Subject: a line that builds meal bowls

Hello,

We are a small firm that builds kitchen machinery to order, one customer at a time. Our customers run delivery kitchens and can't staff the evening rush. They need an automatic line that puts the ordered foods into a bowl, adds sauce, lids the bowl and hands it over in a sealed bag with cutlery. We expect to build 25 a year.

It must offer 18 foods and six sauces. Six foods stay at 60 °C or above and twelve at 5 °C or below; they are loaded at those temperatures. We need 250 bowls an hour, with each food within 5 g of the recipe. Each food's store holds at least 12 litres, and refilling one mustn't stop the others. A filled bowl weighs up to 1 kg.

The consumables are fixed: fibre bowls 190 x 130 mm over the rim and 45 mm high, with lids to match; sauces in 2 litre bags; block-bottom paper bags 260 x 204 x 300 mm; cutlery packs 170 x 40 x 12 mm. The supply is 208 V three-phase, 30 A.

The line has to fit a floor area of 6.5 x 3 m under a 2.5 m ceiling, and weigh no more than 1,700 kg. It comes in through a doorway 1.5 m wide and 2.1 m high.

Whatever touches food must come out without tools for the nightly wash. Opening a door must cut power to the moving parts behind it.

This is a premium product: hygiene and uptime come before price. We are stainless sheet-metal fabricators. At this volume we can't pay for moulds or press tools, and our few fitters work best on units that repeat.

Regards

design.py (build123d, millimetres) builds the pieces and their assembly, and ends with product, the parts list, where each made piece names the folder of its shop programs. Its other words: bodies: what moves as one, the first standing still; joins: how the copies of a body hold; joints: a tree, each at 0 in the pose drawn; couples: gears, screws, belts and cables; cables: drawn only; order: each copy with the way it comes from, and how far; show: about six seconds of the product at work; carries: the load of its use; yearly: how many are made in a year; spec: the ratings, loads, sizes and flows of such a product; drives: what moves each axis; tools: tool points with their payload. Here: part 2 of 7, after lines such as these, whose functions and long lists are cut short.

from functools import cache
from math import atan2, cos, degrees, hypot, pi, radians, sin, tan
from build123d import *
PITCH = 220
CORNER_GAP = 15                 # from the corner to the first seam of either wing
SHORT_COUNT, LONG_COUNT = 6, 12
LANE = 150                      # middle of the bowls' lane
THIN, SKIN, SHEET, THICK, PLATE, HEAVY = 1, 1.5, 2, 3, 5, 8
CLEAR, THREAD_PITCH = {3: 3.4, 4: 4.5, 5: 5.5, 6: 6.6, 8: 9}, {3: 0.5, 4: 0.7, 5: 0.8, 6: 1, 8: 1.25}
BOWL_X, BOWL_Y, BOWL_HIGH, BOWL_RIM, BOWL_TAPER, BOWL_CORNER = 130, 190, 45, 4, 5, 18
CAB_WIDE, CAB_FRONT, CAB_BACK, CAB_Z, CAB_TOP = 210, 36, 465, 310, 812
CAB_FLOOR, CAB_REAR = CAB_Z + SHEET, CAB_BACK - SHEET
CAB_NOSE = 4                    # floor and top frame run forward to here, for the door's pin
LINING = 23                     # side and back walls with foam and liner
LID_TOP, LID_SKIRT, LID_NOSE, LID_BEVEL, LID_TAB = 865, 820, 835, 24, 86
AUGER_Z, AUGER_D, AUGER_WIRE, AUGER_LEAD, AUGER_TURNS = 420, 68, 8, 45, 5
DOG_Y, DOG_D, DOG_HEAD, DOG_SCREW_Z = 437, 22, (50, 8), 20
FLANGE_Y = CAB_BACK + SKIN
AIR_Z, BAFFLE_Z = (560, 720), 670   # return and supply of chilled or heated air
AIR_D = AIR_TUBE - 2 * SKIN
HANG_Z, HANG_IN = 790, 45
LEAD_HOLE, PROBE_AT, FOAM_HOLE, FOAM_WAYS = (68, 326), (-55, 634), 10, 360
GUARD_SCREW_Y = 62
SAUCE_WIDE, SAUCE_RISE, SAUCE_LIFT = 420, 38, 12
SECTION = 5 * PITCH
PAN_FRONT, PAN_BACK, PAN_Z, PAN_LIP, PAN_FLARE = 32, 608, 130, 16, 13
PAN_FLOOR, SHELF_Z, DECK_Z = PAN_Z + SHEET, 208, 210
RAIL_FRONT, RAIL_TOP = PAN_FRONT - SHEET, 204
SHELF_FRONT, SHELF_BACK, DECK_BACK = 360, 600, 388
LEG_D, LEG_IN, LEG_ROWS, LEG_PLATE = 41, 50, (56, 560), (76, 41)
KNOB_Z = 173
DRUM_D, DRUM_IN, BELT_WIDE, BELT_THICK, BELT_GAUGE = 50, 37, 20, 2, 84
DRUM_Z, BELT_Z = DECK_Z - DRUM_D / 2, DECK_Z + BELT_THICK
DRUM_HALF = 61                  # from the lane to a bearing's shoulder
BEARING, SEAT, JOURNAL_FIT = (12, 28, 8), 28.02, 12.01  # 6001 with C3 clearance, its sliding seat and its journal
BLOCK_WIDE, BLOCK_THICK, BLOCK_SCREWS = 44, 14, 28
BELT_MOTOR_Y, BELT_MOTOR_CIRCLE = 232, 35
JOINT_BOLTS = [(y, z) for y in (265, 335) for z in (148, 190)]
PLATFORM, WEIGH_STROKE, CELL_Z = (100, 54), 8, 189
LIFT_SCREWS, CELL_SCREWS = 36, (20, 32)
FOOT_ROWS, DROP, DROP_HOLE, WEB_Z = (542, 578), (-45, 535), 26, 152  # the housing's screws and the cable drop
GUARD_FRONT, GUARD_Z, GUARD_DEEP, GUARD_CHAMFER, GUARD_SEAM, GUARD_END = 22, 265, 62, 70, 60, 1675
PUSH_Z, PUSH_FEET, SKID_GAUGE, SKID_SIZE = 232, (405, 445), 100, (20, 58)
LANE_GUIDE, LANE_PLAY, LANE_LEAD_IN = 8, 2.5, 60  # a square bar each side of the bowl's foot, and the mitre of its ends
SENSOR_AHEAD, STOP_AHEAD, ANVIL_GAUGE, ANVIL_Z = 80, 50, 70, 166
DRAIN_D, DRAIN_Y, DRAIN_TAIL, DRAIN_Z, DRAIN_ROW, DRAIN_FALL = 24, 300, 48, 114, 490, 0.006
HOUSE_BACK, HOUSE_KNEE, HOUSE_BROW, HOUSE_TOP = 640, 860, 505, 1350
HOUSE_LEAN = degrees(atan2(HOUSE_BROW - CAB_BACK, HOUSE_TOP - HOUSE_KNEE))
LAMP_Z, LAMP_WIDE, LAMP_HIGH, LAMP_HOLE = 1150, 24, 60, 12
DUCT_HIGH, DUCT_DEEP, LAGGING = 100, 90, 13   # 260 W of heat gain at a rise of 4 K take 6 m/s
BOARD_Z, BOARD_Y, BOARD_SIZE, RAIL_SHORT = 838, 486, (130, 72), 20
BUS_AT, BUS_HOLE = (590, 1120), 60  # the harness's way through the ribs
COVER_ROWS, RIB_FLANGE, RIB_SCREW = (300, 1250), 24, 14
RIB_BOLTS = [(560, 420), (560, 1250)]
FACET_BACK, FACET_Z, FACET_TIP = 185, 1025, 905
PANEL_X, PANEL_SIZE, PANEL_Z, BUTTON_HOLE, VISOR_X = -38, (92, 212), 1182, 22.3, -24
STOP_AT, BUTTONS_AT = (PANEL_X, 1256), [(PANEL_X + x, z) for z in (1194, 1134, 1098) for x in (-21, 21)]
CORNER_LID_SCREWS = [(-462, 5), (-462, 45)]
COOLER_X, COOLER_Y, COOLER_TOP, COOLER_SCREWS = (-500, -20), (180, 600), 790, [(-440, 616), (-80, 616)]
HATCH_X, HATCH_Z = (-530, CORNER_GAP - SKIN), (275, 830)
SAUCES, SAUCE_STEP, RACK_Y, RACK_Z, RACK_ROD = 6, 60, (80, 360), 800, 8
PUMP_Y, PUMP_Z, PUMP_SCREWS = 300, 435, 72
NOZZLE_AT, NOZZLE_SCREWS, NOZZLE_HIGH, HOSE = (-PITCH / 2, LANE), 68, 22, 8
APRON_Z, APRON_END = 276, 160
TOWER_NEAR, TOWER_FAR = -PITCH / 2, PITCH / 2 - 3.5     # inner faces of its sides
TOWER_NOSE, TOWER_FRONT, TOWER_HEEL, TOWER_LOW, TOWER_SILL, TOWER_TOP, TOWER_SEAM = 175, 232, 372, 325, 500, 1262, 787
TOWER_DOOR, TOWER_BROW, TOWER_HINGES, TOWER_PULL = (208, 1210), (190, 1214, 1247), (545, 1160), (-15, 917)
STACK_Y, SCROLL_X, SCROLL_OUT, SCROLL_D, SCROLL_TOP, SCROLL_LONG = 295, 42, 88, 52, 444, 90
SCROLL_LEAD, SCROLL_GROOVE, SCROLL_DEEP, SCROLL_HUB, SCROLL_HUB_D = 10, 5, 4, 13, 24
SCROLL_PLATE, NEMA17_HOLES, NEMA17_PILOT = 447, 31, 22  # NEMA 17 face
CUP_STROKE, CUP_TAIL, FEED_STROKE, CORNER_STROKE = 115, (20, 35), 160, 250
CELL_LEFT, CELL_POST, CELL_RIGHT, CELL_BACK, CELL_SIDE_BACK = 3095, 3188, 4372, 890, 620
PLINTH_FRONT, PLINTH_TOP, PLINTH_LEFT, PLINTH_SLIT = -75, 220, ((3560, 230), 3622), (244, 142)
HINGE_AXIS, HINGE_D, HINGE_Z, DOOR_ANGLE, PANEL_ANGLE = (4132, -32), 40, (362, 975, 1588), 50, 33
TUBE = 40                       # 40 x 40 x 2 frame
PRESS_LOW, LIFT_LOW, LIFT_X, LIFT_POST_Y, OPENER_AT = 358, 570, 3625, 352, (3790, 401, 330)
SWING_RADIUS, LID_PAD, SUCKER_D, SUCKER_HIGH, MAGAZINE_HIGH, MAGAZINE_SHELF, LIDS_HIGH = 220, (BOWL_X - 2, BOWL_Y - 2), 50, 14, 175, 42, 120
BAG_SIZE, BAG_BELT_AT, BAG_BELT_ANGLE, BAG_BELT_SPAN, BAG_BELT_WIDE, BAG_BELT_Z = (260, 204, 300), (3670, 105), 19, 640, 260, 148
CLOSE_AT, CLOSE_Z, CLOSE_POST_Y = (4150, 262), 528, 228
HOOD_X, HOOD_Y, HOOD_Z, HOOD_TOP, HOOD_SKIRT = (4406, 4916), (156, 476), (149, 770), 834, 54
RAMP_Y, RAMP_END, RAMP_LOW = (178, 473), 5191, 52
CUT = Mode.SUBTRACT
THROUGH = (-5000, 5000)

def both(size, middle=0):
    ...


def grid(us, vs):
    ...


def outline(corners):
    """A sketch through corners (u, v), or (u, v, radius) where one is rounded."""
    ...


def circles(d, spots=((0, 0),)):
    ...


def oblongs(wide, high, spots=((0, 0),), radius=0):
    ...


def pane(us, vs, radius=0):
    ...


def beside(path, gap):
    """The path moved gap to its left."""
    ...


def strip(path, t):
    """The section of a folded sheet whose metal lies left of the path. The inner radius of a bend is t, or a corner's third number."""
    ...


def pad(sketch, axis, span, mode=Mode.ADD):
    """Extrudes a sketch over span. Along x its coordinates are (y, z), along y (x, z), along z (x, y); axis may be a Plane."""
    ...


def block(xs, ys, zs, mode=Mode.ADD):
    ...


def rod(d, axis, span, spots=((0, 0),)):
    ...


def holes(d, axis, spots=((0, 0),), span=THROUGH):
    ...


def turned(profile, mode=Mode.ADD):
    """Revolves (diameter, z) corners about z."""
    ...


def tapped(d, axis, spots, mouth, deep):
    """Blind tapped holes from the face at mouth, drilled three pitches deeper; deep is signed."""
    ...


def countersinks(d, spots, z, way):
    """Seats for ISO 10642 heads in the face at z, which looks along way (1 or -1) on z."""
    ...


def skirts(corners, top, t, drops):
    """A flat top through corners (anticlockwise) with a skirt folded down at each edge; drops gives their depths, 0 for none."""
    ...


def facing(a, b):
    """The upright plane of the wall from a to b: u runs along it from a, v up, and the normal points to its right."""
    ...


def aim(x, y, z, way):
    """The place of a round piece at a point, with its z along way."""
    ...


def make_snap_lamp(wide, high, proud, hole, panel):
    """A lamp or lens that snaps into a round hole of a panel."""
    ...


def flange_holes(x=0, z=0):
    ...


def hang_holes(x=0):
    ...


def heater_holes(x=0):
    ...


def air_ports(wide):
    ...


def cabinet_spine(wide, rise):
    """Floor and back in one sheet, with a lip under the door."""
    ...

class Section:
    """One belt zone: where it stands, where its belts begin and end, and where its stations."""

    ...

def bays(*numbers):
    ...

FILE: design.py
def beside_ribs(left, right=()):
    """Where the housings are screwed down: in the feet of the left and right ribs at these seams."""
    return [k * PITCH + RIB_SCREW for k in left] + [k * PITCH - RIB_SCREW for k in right]


SHORT_WING = Rot(0, 0, 90)
SHORT_START = -CORNER_GAP - (SHORT_COUNT + 2) * PITCH
CORNER_LONG = 3 * PITCH + CORNER_GAP + PAN_BACK + PAN_FLARE
CORNER_BAY = 3 * PITCH + CORNER_GAP + LANE
STUB_LONG = PITCH + CORNER_GAP + RAIL_FRONT
LEG_ENDS = grid((LEG_IN, SECTION - LEG_IN), LEG_ROWS)
LID_POST_X = CORNER_GAP + (LONG_COUNT + 2.5) * PITCH
POST_Y, POST_FOOT = 560, 76
POST_SCREWS = grid(both(POST_FOOT), both(36, POST_Y))
TUB_X, TUB_Y, TUB_Z = (2945, 3450), (168, 520), 8
DRAIN_COCK, TUB_INLET = (3050, 26), (3150, 80)
SECTIONS = [
    Section("end", Pos(0, SHORT_START, 0) * SHORT_WING, SECTION, (PITCH - 10, SECTION), bays(3, 4, 5), bays(1, 3, 5), LEG_ENDS, (PITCH, SECTION), beside_ribs((1, 4)), bays(2)[0]),
    Section("corner", Pos(0, SHORT_START + SECTION, 0) * SHORT_WING, CORNER_LONG, (0, CORNER_BAY + 135), bays(1, 2, 3), bays(1, 2, 3),
            LEG_ENDS[:2] + grid([CORNER_LONG - LEG_IN], (300, LEG_ROWS[1])), (0, CORNER_LONG), beside_ribs([1], [3]), CORNER_BAY, [CORNER_BAY + 68]),
    Section("stub", Pos(-RAIL_FRONT, 0, 0), STUB_LONG, (0, STUB_LONG), [STUB_LONG - PITCH / 2], [STUB_LONG - PITCH / 2], grid([STUB_LONG - LEG_IN], LEG_ROWS[:1]), (0, STUB_LONG),
            [STUB_LONG - PITCH + RIB_SCREW]),
    *[Section("long", Pos(CORNER_GAP + PITCH + k * SECTION, 0, 0), SECTION, (0, SECTION), bays(1, 2, 3, 4, 5), bays(1, 3, 5), LEG_ENDS, (0, SECTION), feet)
      for k, feet in enumerate((beside_ribs((1, 3), [3]), beside_ribs((0, 2, 4), [2])))],
    Section("cell", Pos(CORNER_GAP + PITCH + 2 * SECTION, 0, 0), SECTION, (0, SECTION), bays(1, 2), bays(1, 2, 3), LEG_ENDS, (0, SECTION), beside_ribs([1], (1, 3)),
            stops=[x - STOP_AHEAD for x in bays(4, 5)])]
END, CORNER, STUB, LONG, _, LAST = SECTIONS
CORNER_JOINT = 3 * PITCH + CORNER_GAP   # the stub's y = 0 on the corner section
BLOCK_ROWS = both(2 * DRUM_HALF + BLOCK_THICK, LANE)
CUP_Y, CUP_SCREWS = STACK_Y, 56
TUB_SCREWS = grid(both(TUB_X[1] - TUB_X[0] - 52, sum(TUB_X) / 2), both(240, sum(TUB_Y) / 2))


def make_pan(section):
    with BuildPart() as part:
        lip = [(PAN_FRONT + PAN_LIP, SHELF_Z), (PAN_FRONT, SHELF_Z)]
        pad(strip([*lip, (PAN_FRONT, PAN_Z), (PAN_BACK, PAN_Z), (PAN_BACK, SHELF_Z - 2 - PAN_FLARE), (PAN_BACK + PAN_FLARE, SHELF_Z - 2)], SHEET), "x", (0, section.long))
        floor = (PAN_Z, PAN_FLOOR)
        holes(CLEAR[8], "z", section.legs, floor)
        pad(oblongs(12, CLEAR[5], grid(both(BLOCK_SCREWS, section.idler), BLOCK_ROWS), 3), "z", floor, CUT)  # the idler slides to tension the belts
        holes(CLEAR[5], "z", grid(both(BLOCK_SCREWS, section.drive), (BLOCK_ROWS[0], BELT_MOTOR_Y + 20)), floor)
        holes(CLEAR[4], "z", [(x, LANE) for w in section.weighs for x in both(LIFT_SCREWS, w)], floor)
        holes(4, "z", section.deck_screws, (SHELF_Z - SHEET, SHELF_Z))
        holes(8.7, "y", grid(section.knobs, [KNOB_Z]), (0, LANE))
        if section is CORNER:
            holes(CLEAR[8], "y", [(CORNER_JOINT + y, z) for y, z in JOINT_BOLTS], (0, LANE))
        if section is END:
            holes(CLEAR[4], "z", grid(both(CUP_SCREWS, section.pusher), [CUP_Y]), floor)
            holes(CUP_TAIL[0] + 1, "z", [(section.pusher, CUP_Y)], floor)
        if section is LAST:
            holes(CLEAR[4], "z", [(x - section.place.position.X, y) for x, y in TUB_SCREWS], floor)
        drain = (sum(TUB_X) / 2 - section.place.position.X, DRAIN_Y) if section is LAST else section.drain
        holes(DRAIN_D, "z", [drain], floor)  # the floor is cross-broken toward it, and drawn flat
    return part.part


def make_shelf(section):
    """A channel that stands in the pan and carries the rear housings."""
    with BuildPart() as part:
        xs = (section.shelf[0] + PLATE, section.shelf[1] - HEAVY)
        pad(strip([(SHELF_BACK, PAN_FLOOR), (SHELF_BACK, SHELF_Z), (SHELF_FRONT, SHELF_Z), (SHELF_FRONT, PAN_FLOOR)], PLATE), "x", xs)
        holes(5, "z", grid([x for twin in SECTIONS if twin.name == section.name for x in twin.feet], FOOT_ROWS))
        holes(DROP_HOLE, "z", grid(section.drops, [DROP[1]]))
        pad(oblongs(60, 90, grid(section.drops, [PAN_FLOOR]), 10), "y", (0, SHELF_FRONT + PLATE), CUT)  # arches for cables and wash water
        if section is not STUB:
            holes(20, "z", [s for s in section.legs if s[1] > SHELF_FRONT and s[0] > xs[0]])  # for the key of a leg's screw
        if section.pusher:
            holes(5, "z", grid(both(56, section.pusher), PUSH_FEET))
        if section is LAST:
            holes(5, "z", [(LID_POST_X - section.place.position.X + x, y) for x, y in POST_SCREWS])
            holes(12, "z", [(x - section.place.position.X, y) for x, y in TUB_SCREWS if y > SHELF_FRONT])
    return part.part


def make_end_plate(bolt):
    """Closes a pan; bolt is the size of the joint's holes, 8 for tapped ones, 0 for none."""
    with BuildPart() as part:
        front, back = PAN_FRONT + SHEET, PAN_BACK - SHEET
        pad(outline([(front + 2, PAN_FLOOR), (back - 2, PAN_FLOOR), (back, PAN_FLOOR + 2), (back, SHELF_Z - SHEET), (front + 2, SHELF_Z - SHEET), (front, SHELF_Z - SHEET - 2), (front, PAN_FLOOR + 2)]), "x",
            (0, HEAVY if bolt == 8 else PLATE))
        if bolt:
            holes(bolt, "x", JOINT_BOLTS)
    return part.part


def make_deck(section):
    """The slider bed of the belts, open at the drums and the weigh platforms. With the belts' pins pulled and two thumb screws out, it lifts off for cleaning."""
    with BuildPart() as part:
        pad(pane((0.5, section.long - 0.5), (RAIL_FRONT, DECK_BACK), 1), "z", (SHELF_Z, DECK_Z))
        pad(oblongs(36, BELT_WIDE + 10, grid((section.idler - 4, section.drive + 4), both(BELT_GAUGE, LANE)), 2), "z", THROUGH, CUT)
        pad(oblongs(PLATFORM[0] + 4, PLATFORM[1] + 4, grid(section.weighs, [LANE]), 4), "z", THROUGH, CUT)
        holes(CLEAR[4], "z", section.deck_screws)
        holes(5, "z", section.sensors)  # M5 x 0.5
        if section is END:
            holes(SUCKER_D + 6, "z", [(section.pusher, CUP_Y)])
    return part.part


LONG_GUIDE, SHORT_GUIDE = SECTION - 10, 3 * PITCH - 10


def make_lane_guide(long):
    """A bar along z, mitred at both ends; its short side, at +x, leads the bowl's foot."""
    half, slant = LANE_GUIDE / 2, LANE_GUIDE / 2 * tan(radians(LANE_LEAD_IN))
    with BuildPart() as part:
        pad(outline([(-half, -long / 2), (half, 2 * slant - long / 2), (half, long / 2 - 2 * slant), (-half, long / 2)]), "y", both(LANE_GUIDE))
    return part.part


def make_anvil_rib():
    """Bears the deck under the lid press, from the pan's front to the shelf."""
    front, lip, under = PAN_FRONT + SHEET, PAN_FRONT + PAN_LIP + 1, SHELF_Z - SHEET - 0.5
    with BuildPart() as part:
        pad(outline([(front, ANVIL_Z), (SHELF_FRONT, ANVIL_Z), (SHELF_FRONT, SHELF_Z), (lip, SHELF_Z), (lip, under), (front + 3, under), (front, under - 3)]), "x", both(PLATE))
    return part.part


def make_drain_elbow():
    """It hangs under the pan, whose underside lies on z = 0."""
    tail = [(0, DRAIN_Z - PAN_Z)]
    with BuildPart() as part:
        turned([(0, -29), (DRAIN_D + 6, -29), (DRAIN_D + 6, 0), (0, 0)])
        rod(DRAIN_D - 2, "y", (0, DRAIN_TAIL), tail)
        holes(DRAIN_D, "z", span=(-26, 0))
        holes(DRAIN_D - 6, "y", tail, (0, DRAIN_TAIL))
    return part.part


def rail_span(section):
    return (2 + (RAIL_FRONT + 45) * (section is STUB), (CORNER_JOINT - 45 if section is CORNER else section.long) - 2)


def make_rail(section):
    with BuildPart() as part:
        pad(pane(rail_span(section), (PAN_Z, RAIL_TOP), 2), "y", (RAIL_FRONT, PAN_FRONT))
        holes(CLEAR[6], "y", grid(section.knobs, [KNOB_Z]))
    return part.part


def make_rail_corner():
    with BuildPart() as part:
        pad(strip([(-PAN_FRONT, -45), (-PAN_FRONT, -30), (30, PAN_FRONT), (45, PAN_FRONT)][::-1], SHEET), "z", (PAN_Z, RAIL_TOP))
    return part.part


def make_lane_cap():
    with BuildPart() as part:
        pad(pane(both(64, LANE), (135, 195), 2), "x", (-THICK, 0))
    return part.part


def make_corner_stop():
    with BuildPart() as part:
        pad(strip([(0, 30), (0, 0), (22, 0)], SHEET), "y", both(44))
    return part.part


def make_skid():
    """Under the tower it brings a bowl to the height of the belts."""
    with BuildPart() as part:
        pad(pane(both(SKID_SIZE[0]), (LANE + BELT_GAUGE / 2 + BELT_WIDE / 2 + 3, STACK_Y + BOWL_X / 2), 3), "z", (DECK_Z, BELT_Z))
    return part.part


def make_short_skid():
    """Half a millimetre under the belts' top, it bears a bowl that is pushed across them."""
    with BuildPart() as part:
        pad(oblongs(*SKID_SIZE, radius=3), "z", (DECK_Z, DECK_Z + SKIN))
    return part.part


def make_leg():
    """Equipment leg with an adjustable bullet foot."""
    with BuildPart() as part:
        turned([(0, 0), (26, 0), (32, 4), (34, 52), (LEG_D - 3, 54), (LEG_D, 60), (LEG_D, PAN_Z), (8, PAN_Z), (8, PAN_Z - 20), (0, PAN_Z - 20)])
        pad(oblongs(*LEG_PLATE, radius=4) - circles(8), "z", (PAN_Z - PLATE, PAN_Z))
    return part.part


def make_knob():
    with BuildPart() as part:
        turned([(0, -10), (6, -10), (6, 0), (18, 0), (18, 14), (38, 18, 3), (38, 30, 5), (0, 30)])
        with PolarLocations(23, 6):
            Cylinder(6.5, 80, mode=CUT)
    return part.part


def make_drum(driven):
    """Two belt seats between low flanges; z = 0 is the middle of the lane, +z the rear."""
    bore, wide = JOURNAL_FIT, BEARING[2]
    inner, outer = (BELT_GAUGE - BELT_WIDE) / 2 - 0.5, (BELT_GAUGE + BELT_WIDE) / 2 + 0.5
    half = [(DRUM_D - 6, inner - 3), (DRUM_D + 2, inner - 3), (DRUM_D + 2, inner), (DRUM_D, inner), (DRUM_D, outer), (DRUM_D + 2, outer), (DRUM_D + 2, outer + 3)]
    journal = [(16, outer + 3), (16, DRUM_HALF), (bore, DRUM_HALF), (bore, DRUM_HALF + wide), (bore - 1, DRUM_HALF + wide + 0.5), (0, DRUM_HALF + wide + 0.5)]
    end = BELT_MOTOR_Y - LANE - 6
    hub = [(24, outer + 3), (24, end - 0.5), (23, end), (10, end), (10, end - 24), (0, end - 24)]
    with BuildPart() as part:
        turned([(d, -z) for d, z in (half + journal)[::-1]] + half + (hub if driven else journal))
        if driven:
            holes(5, "y", [(0, end - 9)], (-20, 0))
    return part.part


def make_bearing_block():
    """z = 0 is the face toward the drum; the foot lies at -y."""
    _, outside, wide = BEARING
    foot = PAN_FLOOR - DRUM_Z
    with BuildPart() as part:
        pad(outline([(-BLOCK_WIDE / 2, foot), (BLOCK_WIDE / 2, foot), (BLOCK_WIDE / 2, 19, 10), (-BLOCK_WIDE / 2, 19, 10)]), "z", (-BLOCK_THICK, 0))
        holes(SEAT, "z", span=(-wide, 0))
        holes(outside - 5, "z")
        tapped(5, "y", grid(both(BLOCK_SCREWS), [-BLOCK_THICK / 2]), foot, 12)
    return part.part


def motor_circle():
    return grid(both(BELT_MOTOR_CIRCLE * cos(pi / 4)), both(BELT_MOTOR_CIRCLE * cos(pi / 4), DRUM_Z))


def make_motor_bracket():
    with BuildPart() as part:
        pad(strip([(BELT_MOTOR_Y - PLATE, SHELF_Z - 2), (BELT_MOTOR_Y - PLATE, PAN_FLOOR), (BELT_MOTOR_Y + 32, PAN_FLOOR)], PLATE), "x", both(BLOCK_WIDE + 2))
        holes(25.2, "y", [(0, DRUM_Z)])
        holes(CLEAR[4], "y", motor_circle())
        holes(5, "z", grid(both(BLOCK_SCREWS), [BELT_MOTOR_Y + 20]))
    return part.part


def make_belt_motor():
    with BuildPart() as part:
        turned([(0, -2), (25, -2), (25, 0), (42, 0), (42, 108), (34, 108), (34, 122), (0, 122)])
        holes(10.2, "z", span=(-2, 18.2))
        holes(16.2, "z", span=(11.8, 18.2))
        holes(4, "z", [(x, z - DRUM_Z) for x, z in motor_circle()], (0, 9))
    return part.part


def make_belt(span, wide=BELT_WIDE):
    """A belt round two drums, the first at the origin."""
    with BuildPart() as part:
        for d, mode in ((DRUM_D + 2 * BELT_THICK, Mode.ADD), (DRUM_D, CUT)):
            pad(oblongs(span + d, d, [(span / 2, 0)], d / 2), "y", both(wide), mode)
    return part.part


def make_sensor(nut):
    """An M5 x 0.5 barrel sensor with the lock nut that it is sold with; nut is the z of that nut's upper face."""
    with BuildPart() as part:
        turned([(0, 0), (5, 0), (5, -32), (3.5, -32), (3.5, -38), (0, -38)])
        with BuildSketch(Plane.XY.offset(nut)):
            RegularPolygon(4, 6, major_radius=False)
        extrude(amount=-2.5)
    return part.part


def make_lift_case():
    """Guided stepper actuator under a weigh platform."""
    with BuildPart() as part:
        pad(oblongs(56, 42, radius=4), "z", (PAN_FLOOR, CELL_Z - 9))
        holes(10.2, "z", grid(both(30), [0]), (PAN_FLOOR + 14, CELL_Z))
        holes(4, "z", grid(both(LIFT_SCREWS), [0]), (PAN_FLOOR, PAN_FLOOR + 9))
    return part.part


def make_lift_table():
    with BuildPart() as part:
        pad(pane((-40, 26), both(36), 3), "z", (CELL_Z - 8, CELL_Z))
        rod(10, "z", (PAN_FLOOR + 15, CELL_Z - 8), grid(both(30), [0]))
        holes(3, "z", [(-x, 0) for x in CELL_SCREWS], (CELL_Z - 7, CELL_Z))
    return part.part


def make_load_cell():
    """Single-point cell: its left end bears on the table, its right end carries the platform."""
    top = DECK_Z - THICK
    with BuildPart() as part:
        pad(outline([(-38, CELL_Z), (-14, CELL_Z), (-14, CELL_Z + 2), (38, CELL_Z + 2), (38, top), (14, top), (14, top - 2), (-12, top - 2), (-12, top - 6), (-38, top - 6)]), "y", both(20))
        pad(oblongs(20, 8, [(1, CELL_Z + 9)], 4), "y", THROUGH, CUT)
        holes(CLEAR[3], "z", [(-x, 0) for x in CELL_SCREWS])
        holes(3, "z", [(x, 0) for x in CELL_SCREWS], (top - 9, top))
    return part.part


def make_platform():
    with BuildPart() as part:
        pad(oblongs(*PLATFORM, radius=4), "z", (-THICK, 0))
        countersinks(3, [(x, 0) for x in CELL_SCREWS], 0, 1)
    return part.part


GUARDS = {"short": ((-GUARD_END, -GUARD_CHAMFER), [-CORNER_GAP - x for x in bays(*range(1, SHORT_COUNT + 1))]),
          "first": ((GUARD_CHAMFER, CORNER_GAP + PITCH + GUARD_SEAM - 1), [CORNER_GAP + PITCH / 2]),
          "long": ((GUARD_SEAM, GUARD_SEAM + SECTION - 1), bays(1, 2, 3, 4, 5)),
          "last": ((GUARD_SEAM, PITCH + 5), bays(1))}


def make_guard(which):
    """The fascia over the bowls; it hangs under the dispensers."""
    xs, screws = GUARDS[which]
    with BuildPart() as part:
        pad(strip([(GUARD_FRONT + GUARD_DEEP, CAB_Z), (GUARD_FRONT, CAB_Z), (GUARD_FRONT, GUARD_Z)], SHEET), "x", xs)
        holes(4, "z", grid(screws, [GUARD_SCREW_Y]))
    return part.part


def make_guard_corner():
    reach = GUARD_CHAMFER - GUARD_FRONT
    with BuildPart() as part:
        pad(strip([(GUARD_CHAMFER + 25, GUARD_FRONT), (reach + GUARD_FRONT, GUARD_FRONT), (-GUARD_FRONT, -GUARD_CHAMFER), (-GUARD_FRONT, -GUARD_CHAMFER - 25)], SKIN), "z", (GUARD_Z, CAB_Z - 7))
    return part.part


def make_pusher(stroke, nose):
    """Guided electric rod actuator; nose is the y of its rods' plate."""
    with BuildPart() as part:
        pad(pane(both(40), (DECK_Z + 3.5, PUSH_Z + 20), 3), "y", (nose + 12, nose + stroke + 92))
        holes(12.2, "y", grid(both(20), [PUSH_Z]), (nose, nose + stroke + 42))
        block(both(70), (PUSH_FEET[0] - 9, PUSH_FEET[1] + 9), (SHELF_Z, DECK_Z + 4))
        holes(CLEAR[5], "z", grid(both(56), PUSH_FEET))
    return part.part


def make_pusher_rod(stroke):
    with BuildPart() as part:
        pad(oblongs(56, 28, [(0, PUSH_Z)], 3), "y", (0, 10))
        rod(12, "y", (10, stroke + 40), grid(both(20), [PUSH_Z]))
        holes(3, "y", grid(both(44), [PUSH_Z]), (0, 10))
    return part.part


def make_paddle():
    with BuildPart() as part:
        pad(oblongs(150, 36, radius=4), "z", (-THICK - 2, 0))
        countersinks(3, grid(both(44), [0]), 0, 1)
    return part.part


def make_tub():
    """It hangs under the last pan's drain, and a hose brings it what drains from the other five."""
    with BuildPart() as part:
        pad(strip([(TUB_Y[0], PAN_Z), (TUB_Y[0], TUB_Z), (TUB_Y[1], TUB_Z), (TUB_Y[1], PAN_Z)], SKIN), "x", (TUB_X[0] + SHEET, TUB_X[1] - SHEET))
        holes(15, "y", [DRAIN_COCK], both(10, TUB_Y[1]))
        holes(DRAIN_D + 2, "y", [TUB_INLET], both(10, TUB_Y[1]))
    return part.part


def make_drain_cock():
    with BuildPart() as part:
        turned([(15, 0), (21.3, 0), (21.3, 14), (30, 14), (30, 46), (21.3, 46), (21.3, 60), (15, 60), (15, 40), (0, 40), (0, 20), (15, 20)])
        block(both(44), (-15, -24), (25, 35))
        block(both(8), (-12, -16), (26, 34))
    return part.part


def make_tub_end():
    """x = 0 is its outer face."""
    wide, bend = TUB_Y[1] - TUB_Y[0], 6
    half = wide / 2 + bend + SHEET
    with BuildPart() as part:
        pad(strip([(48, half), (0, half, bend), (0, -half, bend), (48, -half)], SHEET), "z", (TUB_Z, PAN_Z - 6))
        pad(strip([(42, PAN_Z), (0, PAN_Z), (0, PAN_Z - 10)], SHEET), "y", both(wide - 20))
        holes(4, "z", [(x - TUB_X[0], y - sum(TUB_Y) / 2) for x, y in TUB_SCREWS[:2]])
    return part.part


# ================================================================ rear housing; x runs from 0 to its length
HOUSE_PATH = [(HOUSE_BACK, HOUSE_TOP), (HOUSE_BROW, HOUSE_TOP), (CAB_BACK, HOUSE_KNEE), (CAB_BACK, SHELF_Z), (HOUSE_BACK - THIN, SHELF_Z)]
RIBS = {4: (0, 2), 7: (0, 3, 5), 2: (0,)}   # the seams at which a housing of so many bays has a rib, but for its last
SAUCE_HANG = grid(both(SAUCE_WIDE - 2 * HANG_IN), (AUGER_Z, HANG_Z))
PIPE_AT, PIPE_SCREWS, INLET_AT, INLET_HOLE = (2755, 565), 60, (100, 1000), 32
EARTH_AT, DUCT_NOTCH = (7 * PITCH - 110, 590), DUCT_HIGH + 2 * LAGGING + 1
SAUCE_X = CORNER_GAP + (LONG_COUNT + 1) * PITCH


def lamp_place(x):
    return Pos(x, CAB_BACK + (LAMP_Z - HOUSE_KNEE) * tan(radians(HOUSE_LEAN)), LAMP_Z) * Rot(90 - HOUSE_LEAN, 0, 0)


def make_housing_front(count):
    """Four bays: cold dispensers. Seven: the tower and the hot dispensers. Two: the sauce cabinet."""
    middles = bays(*range(1, count + 1))
    feeders, wall = {4: middles, 7: middles[1:], 2: []}[count], (CAB_BACK - 1, FLANGE_Y + 1)
    with BuildPart() as part:
        pad(strip(HOUSE_PATH, SKIN), "x", (0, count * PITCH - 1))
        holes(CLEAR[5], "z", grid(beside_ribs(RIBS[count], [count]), FOOT_ROWS), (0, DECK_Z))
        holes(32, "z", [(x + DROP[0], DROP[1]) for x in middles], (0, DECK_Z))
        for x in middles[count == 7:]:
            holes(LAMP_HOLE, Plane(lamp_place(x)), span=(-4, 4))
        if feeders:
            holes(DOG_HEAD[0] + 2, "y", grid(feeders, [AUGER_Z]), wall)
            holes(CLEAR[5], "y", [s for x in feeders for s in flange_holes(x, AUGER_Z)], wall)
            holes(CLEAR[4], "y", [s for x in feeders for s in hang_holes(x)], wall)
        if count == 2:
            holes(CLEAR[4], "y", [(PITCH + x, z) for x, z in SAUCE_HANG], wall)
            holes(CLEAR[5], "z", grid(both(PIPE_SCREWS, PIPE_AT[0] - SAUCE_X + PITCH), [PIPE_AT[1]]), (HOUSE_KNEE, 2000))
            holes(DROP_HOLE + 6, "z", [(PIPE_AT[0] - SAUCE_X + PITCH, PIPE_AT[1])], (HOUSE_KNEE, 2000))
        holes(24, "y", [(x + u, v + SAUCE_LIFT * (count == 2)) for x in feeders or [PITCH] for u, v in (LEAD_HOLE, PROBE_AT)], wall)
        if count == 7:
            pad(pane(both(50, middles[0]), (DECK_Z + 3, PUSH_Z + 26), 3), "y", wall, CUT)  # the feed pusher's way
            holes(20, "y", [(middles[0], 520)], wall)
            holes(CLEAR[4], "y", [(middles[0] + x, z) for x, z in TOWER_SCREWS], wall)
            holes(3, "y", [s for x in feeders for s in heater_holes(x)], wall)
            holes(5, "z", [EARTH_AT], (HOUSE_KNEE, 2000))
        holes(AIR_D, "y", grid(middles[count == 7:], AIR_Z), wall)
    return part.part


def make_rib(way):
    """Its web stands on x = 0, and its rear flange and its foot point along way."""
    inner, rear = beside(HOUSE_PATH, SKIN), HOUSE_BACK - THIN
    low, high = inner[-1][1], inner[0][1]
    with BuildPart() as part:
        pad(outline([(rear - 6, high), (*inner[1], 3), inner[2], (FLANGE_Y, low + 6), (rear - 6, low + 6)]), "x", (0, way * SHEET))
        pad(strip([(way * RIB_FLANGE, rear), (0, rear), (0, rear - 8)][::way], SHEET), "z", (low + 8, high))
        pad(strip([(0, low + 8), (0, low), (way * RIB_FLANGE, low)][::way], SHEET), "y", (FLANGE_Y + 4, rear - 10))
        holes(CLEAR[5], "z", grid([way * RIB_SCREW], FOOT_ROWS))
        pad(oblongs(2 * (DUCT_DEEP + LAGGING + 0.5), DUCT_NOTCH, grid([FLANGE_Y], AIR_Z)), "x", THROUGH, CUT)
        pad(oblongs(17, 36, [(FLANGE_Y, BOARD_Z)]), "x", THROUGH, CUT)  # the boards' rail
        holes(BUS_HOLE, "x", [BUS_AT])
        holes(CLEAR[5], "x", RIB_BOLTS)
        holes(4, "y", grid([way * RIB_SCREW], COVER_ROWS))
    return part.part


def duct_path():
    return [(0, -DUCT_HIGH / 2), (DUCT_DEEP, -DUCT_HIGH / 2), (DUCT_DEEP, DUCT_HIGH / 2), (0, DUCT_HIGH / 2)]


def make_duct(count):
    with BuildPart() as part:
        pad(strip(duct_path(), THIN), "x", (0, count * PITCH - 1))
    return part.part


def make_lagging():
    """It passes through the ribs and butts against the next housing's, which seals the duct's seam."""
    with BuildPart() as part:
        pad(strip([(*p, 2 * THIN) for p in duct_path()[::-1]], LAGGING), "x", (0, 2 * PITCH))
    return part.part


def make_hot_stiffener():
    """In the hot housing, which has no ducts, it backs the dispensers' upper screws."""
    top = AIR_Z[1] + DUCT_NOTCH / 2
    with BuildPart() as part:
        pad(strip([(FLANGE_Y + 60, top), (FLANGE_Y, top), (FLANGE_Y, top - 22)], SHEET), "x", (0, 7 * PITCH))
    return part.part


def cover_screws(count):
    return grid(beside_ribs(RIBS[count], [count]), COVER_ROWS)


def make_housing_cover(count):
    with BuildPart() as part:
        pad(pane((0, count * PITCH - 1), (SHELF_Z, HOUSE_TOP - SKIN), 2), "y", (HOUSE_BACK - THIN, HOUSE_BACK))
        holes(CLEAR[4], "y", cover_screws(count))
        if count == 2:
            holes(INLET_HOLE, "y", [INLET_AT])
        pad(oblongs(110, 5, grid(bays(*range(1, count + 1)), (350, 364, 378, 1186, 1200, 1214)), 2.5), "y", THROUGH, CUT)  # vents
    return part.part


def make_valance():
    """The band over the sauce cabinet; it lies on the leaning face, z = 0 at the housing's top."""
    with BuildPart() as part:
        pad(strip([(0, -1), (-14, -1), (-14, -88), (0, -88)], SKIN), "x", (0, 2 * PITCH - 1))
    return part.part


def make_din_rail(long):
    """EN 60715 top-hat rail, 35 x 7.5, lying on y = 0."""
    with BuildPart() as part:
        pad(outline([(0, -13.5), (0, 13.5), (6.5, 13.5), (6.5, 17.5), (7.5, 17.5), (7.5, 12.5), (1, 12.5), (1, -12.5), (7.5, -12.5), (7.5, -17.5), (6.5, -17.5), (6.5, -13.5)]), "x", both(long))
    return part.part


def din_clip(wide):
    """The hooks of a device on a top-hat rail."""
    pad(pane((4.5, 8), both(41)), "x", both(wide))
    pad(pane((6.5, 7.5), both(35)) + pane((4, 7.5), both(34)), "x", THROUGH, CUT)


def make_board_carrier():
    wide, high = BOARD_SIZE
    seat = BOARD_Y - FLANGE_Y
    with BuildPart() as part:
        pad(pane((7.5, seat + 4), both(high + 5)), "x", both(wide))
        din_clip(60)
        pad(pane((seat, seat + 1.6), both(high)) + pane((seat - 5, seat + 5), both(high - 3)), "x", THROUGH, CUT)
    return part.part


def make_board():
    with BuildPart() as part:
        pad(oblongs(*BOARD_SIZE, radius=2), "z", (0, 1.6))
    return part.part


# ---------------------------------------------------------------- the corner's block, in the line's frame
FACET_DEEP = (FACET_BACK - CORNER_GAP) * cos(pi / 4)
FACET_HALF, SLOT_HALF = (FACET_BACK + CORNER_GAP) * cos(pi / 4) - 1.2, 2 * CORNER_GAP * cos(pi / 4) - 1.2
SLOT_TOP, SLOT_DEEP = FACET_TIP - 18, (CAB_FRONT - CORNER_GAP) * cos(pi / 4)


def make_corner_wall():
    with BuildPart() as part:
        pad(outline([(HOUSE_BACK, SHELF_Z), (CAB_BACK, SHELF_Z), (CAB_BACK, CAB_Z), (CAB_FRONT, CAB_Z), (CAB_FRONT, LID_TOP), (CORNER_GAP, SLOT_TOP), (CORNER_GAP, FACET_TIP), (FACET_BACK, FACET_Z),
                     (FACET_BACK, HOUSE_TOP), (HOUSE_BACK, HOUSE_TOP)]), "x", both(SKIN))
        pad(oblongs(DUCT_DEEP - 6, DUCT_HIGH - 6, grid([FLANGE_Y + DUCT_DEEP / 2], AIR_Z), 4), "x", THROUGH, CUT)
        holes(BUS_HOLE, "x", [BUS_AT])
        holes(CLEAR[5], "x", RIB_BOLTS)
    return part.part


def make_corner_facet():
    """x across the diagonal, y along it."""
    slope = Plane((0, 0, FACET_TIP), x_dir=(1, 0, 0), z_dir=(0, FACET_TIP - FACET_Z, FACET_DEEP))
    long = hypot(FACET_DEEP, FACET_Z - FACET_TIP)
    with BuildPart() as part:
        pad(strip([(FACET_DEEP, HOUSE_TOP), (FACET_DEEP, FACET_Z), (0, FACET_TIP), (0, SLOT_TOP)], SKIN), "x", both(2 * FACET_HALF))
        for side in (-1, 1):
            block((side * SLOT_HALF, side * 200), (-5, 5), (0, FACET_TIP + 3), CUT)
            pad(outline([(side * SLOT_HALF, -2), (side * SLOT_HALF, 5), (side * (FACET_HALF - 4), long - 2), (side * 200, long - 2), (side * 200, -2)]), slope, (-4, 2), CUT)
            block((side * (FACET_HALF - 4), side * 200), both(20, FACET_DEEP), (FACET_Z - 6, FACET_Z + 3), CUT)
        holes(BUTTON_HOLE, "y", [STOP_AT, *BUTTONS_AT])
    return part.part


def make_corner_filler():
    """Closes the slot between the two doors at the corner."""
    with BuildPart() as part:
        block(both(2 * ((CAB_FRONT + CORNER_GAP) * cos(pi / 4) - 1.2)), (SLOT_DEEP, SLOT_DEEP + SKIN), (CAB_FLOOR, LID_TOP))
    return part.part


HATCH_SCREWS = grid((HATCH_X[0] + 20, sum(HATCH_X) / 2, HATCH_X[1] - 20), (HATCH_Z[0] + 15, HATCH_Z[1] - 15))
CONDENSER_VENTS = range(380, 720, 20)


def make_corner_back():
    with BuildPart() as part:
        pad(strip([(CORNER_GAP - SKIN, HOUSE_BACK), (-HOUSE_BACK, HOUSE_BACK), (-HOUSE_BACK, SKIN - CORNER_GAP)], SKIN), "z", (SHELF_Z, HOUSE_TOP))
        pad(pane((COOLER_X[0] - 8, CORNER_GAP + 10), (CAB_FLOOR, COOLER_TOP + 8), 4), "y", THROUGH, CUT)  # the cooler's way in
        holes(8.7, "y", HATCH_SCREWS)
        pad(oblongs(280, 8, grid([400], CONDENSER_VENTS), 4), "x", THROUGH, CUT)
    return part.part


def make_corner_hatch():
    """Opens to the condenser, and lets the cooler slide out."""
    with BuildPart() as part:
        pad(pane(HATCH_X, HATCH_Z, 4), "y", (HOUSE_BACK, HOUSE_BACK + SKIN))
        pad(oblongs(280, 8, grid([-300], CONDENSER_VENTS), 4), "y", THROUGH, CUT)
        holes(CLEAR[6], "y", HATCH_SCREWS)
    return part.part


def make_corner_floor():
    near, far = CORNER_GAP - SKIN, HOUSE_BACK - SKIN
    with BuildPart() as part:
        pad(outline([(-far, -near), (-CAB_FRONT, -near), (near, CAB_FRONT), (near, far), (-far, far, 3)]), "z", (CAB_Z, CAB_FLOOR))
        holes(8.7, "z", COOLER_SCREWS)
        holes(16, "z", [(-590, 90)])
    return part.part


def make_corner_lid():
    edge, back, facet = CORNER_GAP + 2 * SKIN, HOUSE_BACK + 2 * SKIN, FACET_BACK - 2
    corners = [(-back, -CORNER_GAP), (8 - HOUSE_BROW, -CORNER_GAP), (8 - HOUSE_BROW, -edge), (-facet, -edge), (edge, facet), (edge, HOUSE_BROW - 8), (CORNER_GAP, HOUSE_BROW - 8), (CORNER_GAP, back), (-back, back)]
    with BuildPart() as part:
        skirts(corners, HOUSE_TOP + SKIN, SKIN, [0, 0, 22, 22, 22, 0, 0, 22, 22])
        holes(CLEAR[5], "z", CORNER_LID_SCREWS)
    return part.part


def make_lid_tab():
    x, y = CORNER_LID_SCREWS[-1]
    with BuildPart() as part:
        pad(pane(both(30, x), (SKIN - CORNER_GAP, y + 12), 2), "z", (HOUSE_TOP - PLATE, HOUSE_TOP))
        holes(5, "z", CORNER_LID_SCREWS)
    return part.part


def make_button_plate():
    with BuildPart() as part:
        pad(oblongs(*PANEL_SIZE, [(PANEL_X, PANEL_Z)], 4), "y", (FACET_DEEP - SHEET, FACET_DEEP))
        holes(BUTTON_HOLE, "y", [STOP_AT, *BUTTONS_AT])
    return part.part

def make_visor():
    """A shield above the buttons; its tab lies on y = 0."""
    with BuildPart() as part:
        pad(strip([(0, 0), (0, 14), (-14, 14), (-44, -12)], SKIN), "x", both(120))
    return part.part


def make_button(d, proud):
    with BuildPart() as part:
        add(make_snap_lamp(28, 28, 3, BUTTON_HOLE, SHEET + SKIN))
        turned([(0, 0), (min(d, 20), 0), (min(d, 20), proud - 9 * (d > 28) - 3), (d, proud - 9 * (d > 28) - 2), (d, proud, 1.5), (0, proud)])
        turned([(0, 0), (BUTTON_HOLE - 4, 0), (BUTTON_HOLE - 4, -42), (0, -42)])
    return part.part


def make_cooler():
    """Cassette refrigeration unit; its two air ports lie against the corner's wall, and its foot faces the hatch."""
    ports, rear = grid([FLANGE_Y + DUCT_DEEP / 2], AIR_Z), COOLER_Y[1]
    with BuildPart() as part:
        pad(pane(COOLER_X, COOLER_Y, 12), "z", (CAB_FLOOR, COOLER_TOP))
        pad(oblongs(DUCT_DEEP + 6, DUCT_HIGH + 6, ports, 6), "x", (COOLER_X[1] - 1, CORNER_GAP - SKIN - 0.5))
        pad(oblongs(DUCT_DEEP - 6, DUCT_HIGH - 6, ports, 4), "x", (-60, CORNER_GAP), CUT)
        holes(260, "y", [(-300, 545)], (rear - 15, rear))
        block((COOLER_X[0] + 30, COOLER_X[1] - 30), (rear - 1, rear + 28), (CAB_FLOOR, CAB_FLOOR + THICK))
        holes(CLEAR[6], "z", COOLER_SCREWS)
    return part.part


# ================================================================ sauce cabinet, in the dispenser's frame
SAUCE_XS = [(k - (SAUCES - 1) / 2) * SAUCE_STEP for k in range(SAUCES)]
NOZZLES = grid((-14, 0, 14), (-9, 9))


def make_sauce_spine():
    with BuildPart() as part:
        add(cabinet_spine(SAUCE_WIDE, SAUCE_RISE))
        holes(4, "y", [(x, z - SAUCE_LIFT) for x, z in SAUCE_HANG] + [PROBE_AT])
        holes(16, "y", [LEAD_HOLE])
        holes(AIR_D, "y", air_ports(SAUCE_WIDE))
        pad(oblongs(48, 38, [NOZZLE_AT], 4), "z", (CAB_Z, CAB_FLOOR), CUT)
        holes(4, "z", grid(both(NOZZLE_SCREWS, NOZZLE_AT[0]), [LANE]))
    return part.part


def make_apron():
    with BuildPart() as part:
        pad(strip([(CAB_NOSE + 30, CAB_Z), (CAB_NOSE - 2, CAB_Z), (CAB_NOSE - 2, APRON_Z)], SHEET), "x", (24 - SAUCE_WIDE / 2, APRON_END))
    return part.part


def make_pump_plate():
    """Spans the cabinet, high enough for the floor tray to lift out under it."""
    with BuildPart() as part:
        pad(strip([(PUMP_Y, PUMP_Z + 48), (PUMP_Y, PUMP_Z - 52), (PUMP_Y + 40, PUMP_Z - 52)], SHEET), "x", both(SAUCE_WIDE - 2 * LINING))
        pad(oblongs(44, 44, grid(SAUCE_XS, [PUMP_Z]), 3), "y", THROUGH, CUT)
        holes(4, "y", grid(SAUCE_XS, both(PUMP_SCREWS, PUMP_Z)))
    return part.part


def make_pump():
    """Peristaltic pump with its geared stepper; its flange lies on z = 0, the head toward -z."""
    with BuildPart() as part:
        pad(oblongs(56, PUMP_SCREWS + 12, radius=6), "z", (-4, 0))
        pad(oblongs(42, 42, radius=4), "z", (0, 80))
        rod(54, "z", (-34, -4))
        holes(8.2, "z", span=(-34, -8))
        holes(40.2, "z", span=(-28.2, -8))
        holes(CLEAR[4], "z", grid([0], both(PUMP_SCREWS)))
    return part.part


def make_pump_rotor():
    with BuildPart() as part:
        turned([(0, -38), (22, -38), (22, -34.2), (8, -34.2), (8, -28), (40, -28), (40, -8.2), (0, -8.2)])
    return part.part


def make_sauce_bag():
    """A full bag on its hanger; z = 0 is the hanger's underside."""
    with BuildPart() as part:
        pad(outline([(-2, 1), (-26, -110, 60), (-26, -250, 20), (26, -250, 20), (26, -110, 60), (2, 1)]), "y", (RACK_Y[0] + 22, RACK_Y[1] - 22))
        block(both(6), (RACK_Y[0] - 12, RACK_Y[1] + 12), (0, 8))
        rod(18, "z", (-268, -249), [(0, sum(RACK_Y) / 2)])
    return part.part


def make_nozzle_block():
    with BuildPart() as part:
        pad(oblongs(NOZZLE_SCREWS + 16, 52, radius=8), "z", (0, NOZZLE_HIGH))
        holes(HOSE, "z", NOZZLES)
        holes(CLEAR[4], "z", grid(both(NOZZLE_SCREWS), [0]))
    return part.part


# ================================================================ bowl tower
SCROLLS = grid(both(2 * SCROLL_X), both(2 * SCROLL_OUT, STACK_Y))
SCROLL_SCREWS = [(x + u, y + u) for x, y in SCROLLS for u in both(NEMA17_HOLES)]
TOWER_SCREWS = grid(both(140), [SCROLL_PLATE + 26])
TOWER_XS = (TOWER_NEAR, TOWER_FAR)
TOWER_LEAN = CAB_BACK + (TOWER_TOP - HOUSE_KNEE) * tan(radians(HOUSE_LEAN)) - 1
TOWER_STEPS = [(TOWER_FRONT, TOWER_TOP), (TOWER_FRONT, TOWER_SILL), (TOWER_NOSE, TOWER_SILL), (TOWER_NOSE, TOWER_LOW)]
TOWER_PLUG = (TOWER_HEEL + 18, TOWER_LOW - 4)
HANDLE_SCREWS = 60
GUIDES = [*grid(both(BOWL_Y + 3 + RACK_ROD), both(60, STACK_Y)), (0, STACK_Y + (BOWL_X + 3 + RACK_ROD) / 2)]


def make_tower_near_side():
    """It closes the end of the rear housing too."""
    top = HOUSE_TOP + 5
    with BuildPart() as part:
        pad(outline([*TOWER_STEPS, (TOWER_HEEL, TOWER_LOW), (TOWER_HEEL, DECK_Z), (HOUSE_BACK, DECK_Z), (HOUSE_BACK, top - 22), (HOUSE_BACK + 4, top - 22), (HOUSE_BACK + 4, top, 2),
                     (HOUSE_BROW - 2, top, 2), (HOUSE_BROW - 2, TOWER_TOP)]), "x", (TOWER_NEAR - SKIN, TOWER_NEAR))
        pad(pane((HOUSE_BROW, HOUSE_BACK + 1), both(SKIN, TOWER_SEAM)), "x", THROUGH, CUT)
        holes(5, "x", RIB_BOLTS)
        holes(LAMP_HOLE, "x", [TOWER_PLUG])
    return part.part


def make_tower_far_side():
    with BuildPart() as part:
        pad(outline([*TOWER_STEPS, (CAB_BACK - 1, TOWER_LOW), (CAB_BACK - 1, HOUSE_KNEE), (TOWER_LEAN, TOWER_TOP)]), "x", (TOWER_FAR, TOWER_FAR + SKIN))
    return part.part


def make_tower_front():
    with BuildPart() as part:
        pad(strip([(TOWER_DOOR[0] + 8, TOWER_SILL), (TOWER_NOSE, TOWER_SILL), (TOWER_NOSE, TOWER_LOW)], SKIN), "x", TOWER_XS)
        pad(oblongs(52, SCROLL_LONG, grid(both(2 * SCROLL_X), [SCROLL_TOP - SCROLL_LONG / 2 - 1]), 10), "y", THROUGH, CUT)
        pad(oblongs(36, 28, grid(both(2 * SCROLL_X), [468]), 8), "y", THROUGH, CUT)
    return part.part


def tower_lens_place():
    return aim(TOWER_FAR - 35, TOWER_BROW[0], sum(TOWER_BROW[1:]) / 2, "-y")


def make_tower_roof():
    y, low, high = TOWER_BROW
    with BuildPart() as part:
        pad(strip([(TOWER_LEAN, TOWER_TOP), (TOWER_FRONT, TOWER_TOP), (TOWER_FRONT, high), (y, high), (y, low)], SKIN), "x", TOWER_XS)
        holes(LAMP_HOLE, Plane(tower_lens_place()), span=(-4, 4))
    return part.part


def make_scroll_plate():
    with BuildPart() as part:
        pad(strip([(TOWER_NOSE + SKIN, SCROLL_PLATE), (CAB_BACK, SCROLL_PLATE), (CAB_BACK, SCROLL_PLATE + 40)], THICK), "x", TOWER_XS)
        pad(oblongs(BOWL_Y + 3, BOWL_X + 3, [(0, STACK_Y)], BOWL_CORNER), "z", THROUGH, CUT)
        holes(NEMA17_PILOT + 0.2, "z", SCROLLS)
        holes(CLEAR[3], "z", SCROLL_SCREWS)
        holes(4, "y", TOWER_SCREWS, (CAB_BACK - THICK, CAB_BACK))
    return part.part


SCROLL_START, SCROLL_TURNS, SCROLL_SCREW_Z = SCROLL_HUB - SCROLL_LEAD, 8, SCROLL_HUB / 2
STACK_Z = SCROLL_TOP - SCROLL_HUB


def make_scroll():
    """z runs down from the hub's top. The stack lies on the +y half of the shoulder; the groove opens in the other half, and takes one rim a turn."""
    radius = SCROLL_D / 2
    with BuildPart() as groove:
        with BuildLine() as path:
            Helix(SCROLL_LEAD, SCROLL_LEAD, radius)
        sweep(Plane.XZ.location * pane((radius - SCROLL_DEEP, radius + 1), (0, SCROLL_GROOVE)), path.line, is_frenet=True)
    with BuildPart() as part:
        turned([(5, 0), (SCROLL_HUB_D, 0), (SCROLL_HUB_D, SCROLL_HUB), (SCROLL_D, SCROLL_HUB), (SCROLL_D, SCROLL_LONG - 14), (18, SCROLL_LONG), (0, SCROLL_LONG), (0, 22), (5, 22)])
        for k in range(SCROLL_TURNS):
            add(Pos(0, 0, SCROLL_START + k * SCROLL_LEAD) * groove.part, mode=CUT)
        holes(4, "y", [(0, SCROLL_SCREW_Z)], (-SCROLL_D, 0))
    return part.part


def make_scroll_motor():
    with BuildPart() as part:
        pad(oblongs(42, 42, radius=5), "z", (0, 28))
        rod(NEMA17_PILOT, "z", (-2, 0))
        holes(5.2, "z", span=(-2, 20.2))
        holes(11.2, "z", span=(13.8, 20.2))
        holes(3, "z", grid(both(NEMA17_HOLES), both(NEMA17_HOLES)), (0, 8))
    return part.part


def make_tower_door():
    front, top = TOWER_DOOR
    with BuildPart() as part:
        pad(strip([(TOWER_NEAR - SKIN, TOWER_FRONT - 2), (TOWER_NEAR - SKIN, front), (TOWER_FAR + SKIN, front), (TOWER_FAR + SKIN, TOWER_FRONT - 2)], SKIN), "z", (TOWER_SILL + 2, top))
        holes(CLEAR[4], "y", grid(TOWER_PULL[:1], both(HANDLE_SCREWS, TOWER_PULL[1])))
    return part.part


def make_handle():
    """Its foot lies on y = 0."""
    with BuildPart() as part:
        pad(pane((-48, 0), both(88), 3) - pane((-30, -8), both(72), 6), "x", both(18))
        holes(4, "y", grid([0], both(HANDLE_SCREWS)), (-8, 0))
    return part.part


def make_keeper(wide, high, thick):
    """The ferritic tab that a magnetic catch pulls on; its face lies on y = 0."""
    with BuildPart() as part:
        pad(oblongs(wide, high, radius=1), "y", (0, thick))
    return part.part


def make_door_keeper():
    """A ferritic angle on the door's post, for a magnetic catch; its face lies on y = 0."""
    reach, high = DOOR_KEEPER
    with BuildPart() as part:
        pad(strip([(0, 26), (0, 0), (reach, 0)], THICK), "z", both(high))
    return part.part


def make_hinge_half(d, high, leaf, thick, hand, pin):
    """Half of a weld-on lift-off hinge about z. The leaves' backs lie on y = d / 2; the half with the pin is below z = 0, and its leaf points along hand."""
    with BuildPart() as part:
        zs, way = ((-high, 0), hand) if pin else ((0.2, high), -hand)
        turned([(0, zs[0]), (d, zs[0], d / 16), (d, zs[1], d / 16), (0, zs[1])])
        block((0, way * leaf), (d / 2 - thick, d / 2), (zs[0] + d / 10, zs[1] - d / 10))
        if pin:
            rod(d / 2, "z", (0, 0.6 * high))
        else:
            holes(d / 2 + 0.2, "z", span=(0, 0.8 * high))
    return part.part


def make_stack(long, wide, high, nose):
    """Nested bowls or lids; the lowest rim lies on z = 0, and nose is how far the lowest one hangs below it."""
    with BuildPart() as part:
        pad(oblongs(long, wide, radius=BOWL_CORNER + BOWL_RIM), "z", (0, high))
        if nose:
            pad(oblongs(long - 2 * BOWL_RIM - 2, wide - 2 * BOWL_RIM - 2, radius=BOWL_CORNER), "z", (-nose, 0))
        pad(oblongs(long - 2 * BOWL_RIM - 6, wide - 2 * BOWL_RIM - 6, radius=BOWL_CORNER), "z", (high - 40, high), CUT)
    return part.part


CUP_TOP = DECK_Z - 0.5


def make_cup_actuator():
    """It lifts the cup to the bowl that the scrolls let go; the cup holds it and sets it down square. Its screw runs down into a tube under the pan."""
    d, low = CUP_TAIL
    with BuildPart() as part:
        rod(d, "z", (low, PAN_FLOOR))
        pad(oblongs(42, 42, radius=4), "z", (PAN_FLOOR, CUP_TOP - SUCKER_HIGH - 2))
        pad(oblongs(CUP_SCREWS + 14, 40, radius=4), "z", (PAN_FLOOR, PAN_FLOOR + 8))
        holes(12.2, "z", span=(low + 3, DECK_Z))
        holes(4, "z", grid(both(CUP_SCREWS), [0]))
    return part.part


def make_cup_rod():
    with BuildPart() as part:
        rod(12, "z", (CUP_TAIL[1] + 3.5, CUP_TOP - SUCKER_HIGH))
        holes(6, "z", span=(CUP_TOP - SUCKER_HIGH - 10, DECK_Z))
    return part.part


def make_sucker(d):
    """Vacuum cup with an M6 stud; its shoulder lies on z = 0."""
    with BuildPart() as part:
        turned([(2, -6), (6, -6), (6, 0), (14, 0), (14, 6), (d, SUCKER_HIGH - 1), (d, SUCKER_HIGH), (d - 4, SUCKER_HIGH), (10, 8), (2, 8)])
    return part.part


# ================================================================ the cell's shell, in the line's frame
def from_hinge(angle, along):
    """A point on the plane that a hinge's leaf lies on."""
    p = (Pos(*HINGE_AXIS) * Rot(0, 0, angle) * Pos(along, HINGE_D / 2)).position
    return p.X, p.Y


def on_panel(x=None, y=None):
    """The point of the right panel's plane that has this x or y."""
    x0, y0 = from_hinge(PANEL_ANGLE, 0)
    slope = tan(radians(PANEL_ANGLE))
    return (x, y0 + (x - x0) * slope) if y is None else (x0 + (y - y0) / slope, y)


def inset(corners, gap):
    """A closed anticlockwise outline, moved inward."""
    return beside([corners[-1], *corners, corners[0]], gap)[1:-1]


DOOR_BEND, DOOR_SEAM = 10, 140
DOOR_PLAN = [(CELL_POST + 4, 0), (3256, 0), (3600, -270), (3820, -270), from_hinge(DOOR_ANGLE, -225), from_hinge(DOOR_ANGLE, -6)]
DOOR_FACETS = [facing(a, b) for a, b in zip(DOOR_PLAN, DOOR_PLAN[1:])]
RIGHT_PLAN = [from_hinge(PANEL_ANGLE, 22), on_panel(x=CELL_RIGHT), (CELL_RIGHT, CELL_SIDE_BACK)]
RIGHT_PANEL = facing(*RIGHT_PLAN[:2])
BACK_PLAN = [(CELL_RIGHT, CELL_SIDE_BACK), (4140, CELL_BACK), (3400, CELL_BACK), (CELL_LEFT, HOUSE_BACK)]
PLINTH_PLAN = [PLINTH_LEFT[0], (PLINTH_LEFT[1], PLINTH_FRONT), on_panel(y=PLINTH_FRONT), on_panel(x=CELL_RIGHT - 6)]
BACK_POSTS, BACK_SCREW_Z = (LIFT_X, 4100), (200, 950, 1700)
CELL_FEET = [(3660, 20), (4030, 10), (4300, 560), (3610, 790), (4100, 790)]
BAG_BELT = Pos(*BAG_BELT_AT) * Rot(0, 0, BAG_BELT_ANGLE)
BAG_BELT_SCREWS = grid((200, 480), both(BAG_BELT_WIDE + 42))
PUMP_BOX, PUMP_HIGH = ((4060, 4220), (560, 680)), 130
CLOSE_FOOT = [(CLOSE_AT[0] + x, CLOSE_AT[1] + CLOSE_POST_Y + y - POST_Y) for x, y in POST_SCREWS]
HOOD_SCREWS, RAMP_SCREWS = grid((220, 440), [HOOD_TOP - 32]), grid((RAMP_Y[0] - 17, RAMP_Y[1] + 19), (268, 312))
RAMP_FLANGE, RAMP_TOE, RAMP_POST = (250, 330), (143, 172), (CELL_RIGHT - SHEET - TUBE / 2, RAMP_SCREWS[-1][0])
BOX_SCREWS, BOX_WAY, WAY_HOLE, BOX_EARTH = grid((3118, 3305), (430, 600)), (3210, 470), 80, (2900, 575)
INTERLOCK_Z, POST_PULL, CELL_DOOR_PULL = 1300, (3157, 912), (3206, 1085)
SWITCH_SIZE, KEY_SIZE, DOOR_INTERLOCK = (18, 26, 76), (13, 9), (26, INTERLOCK_Z)
HOOD_INTERLOCK, HOOD_LEAD = (HOOD_Y[0] + SKIN + 27, 720), (430, 745)
KEEPER_Y, DOOR_KEEPER = 7, (52, 44)


def box_screws(box):
    return [(box[0][0] + 15, box[1][0] + 15), (box[0][1] - 15, box[1][1] - 15)]


def switch_screws(y=0, z=0):
    return grid([y], both(56, z))


def actuator_screws(stroke):
    return grid(both(26), (30, stroke + 74))
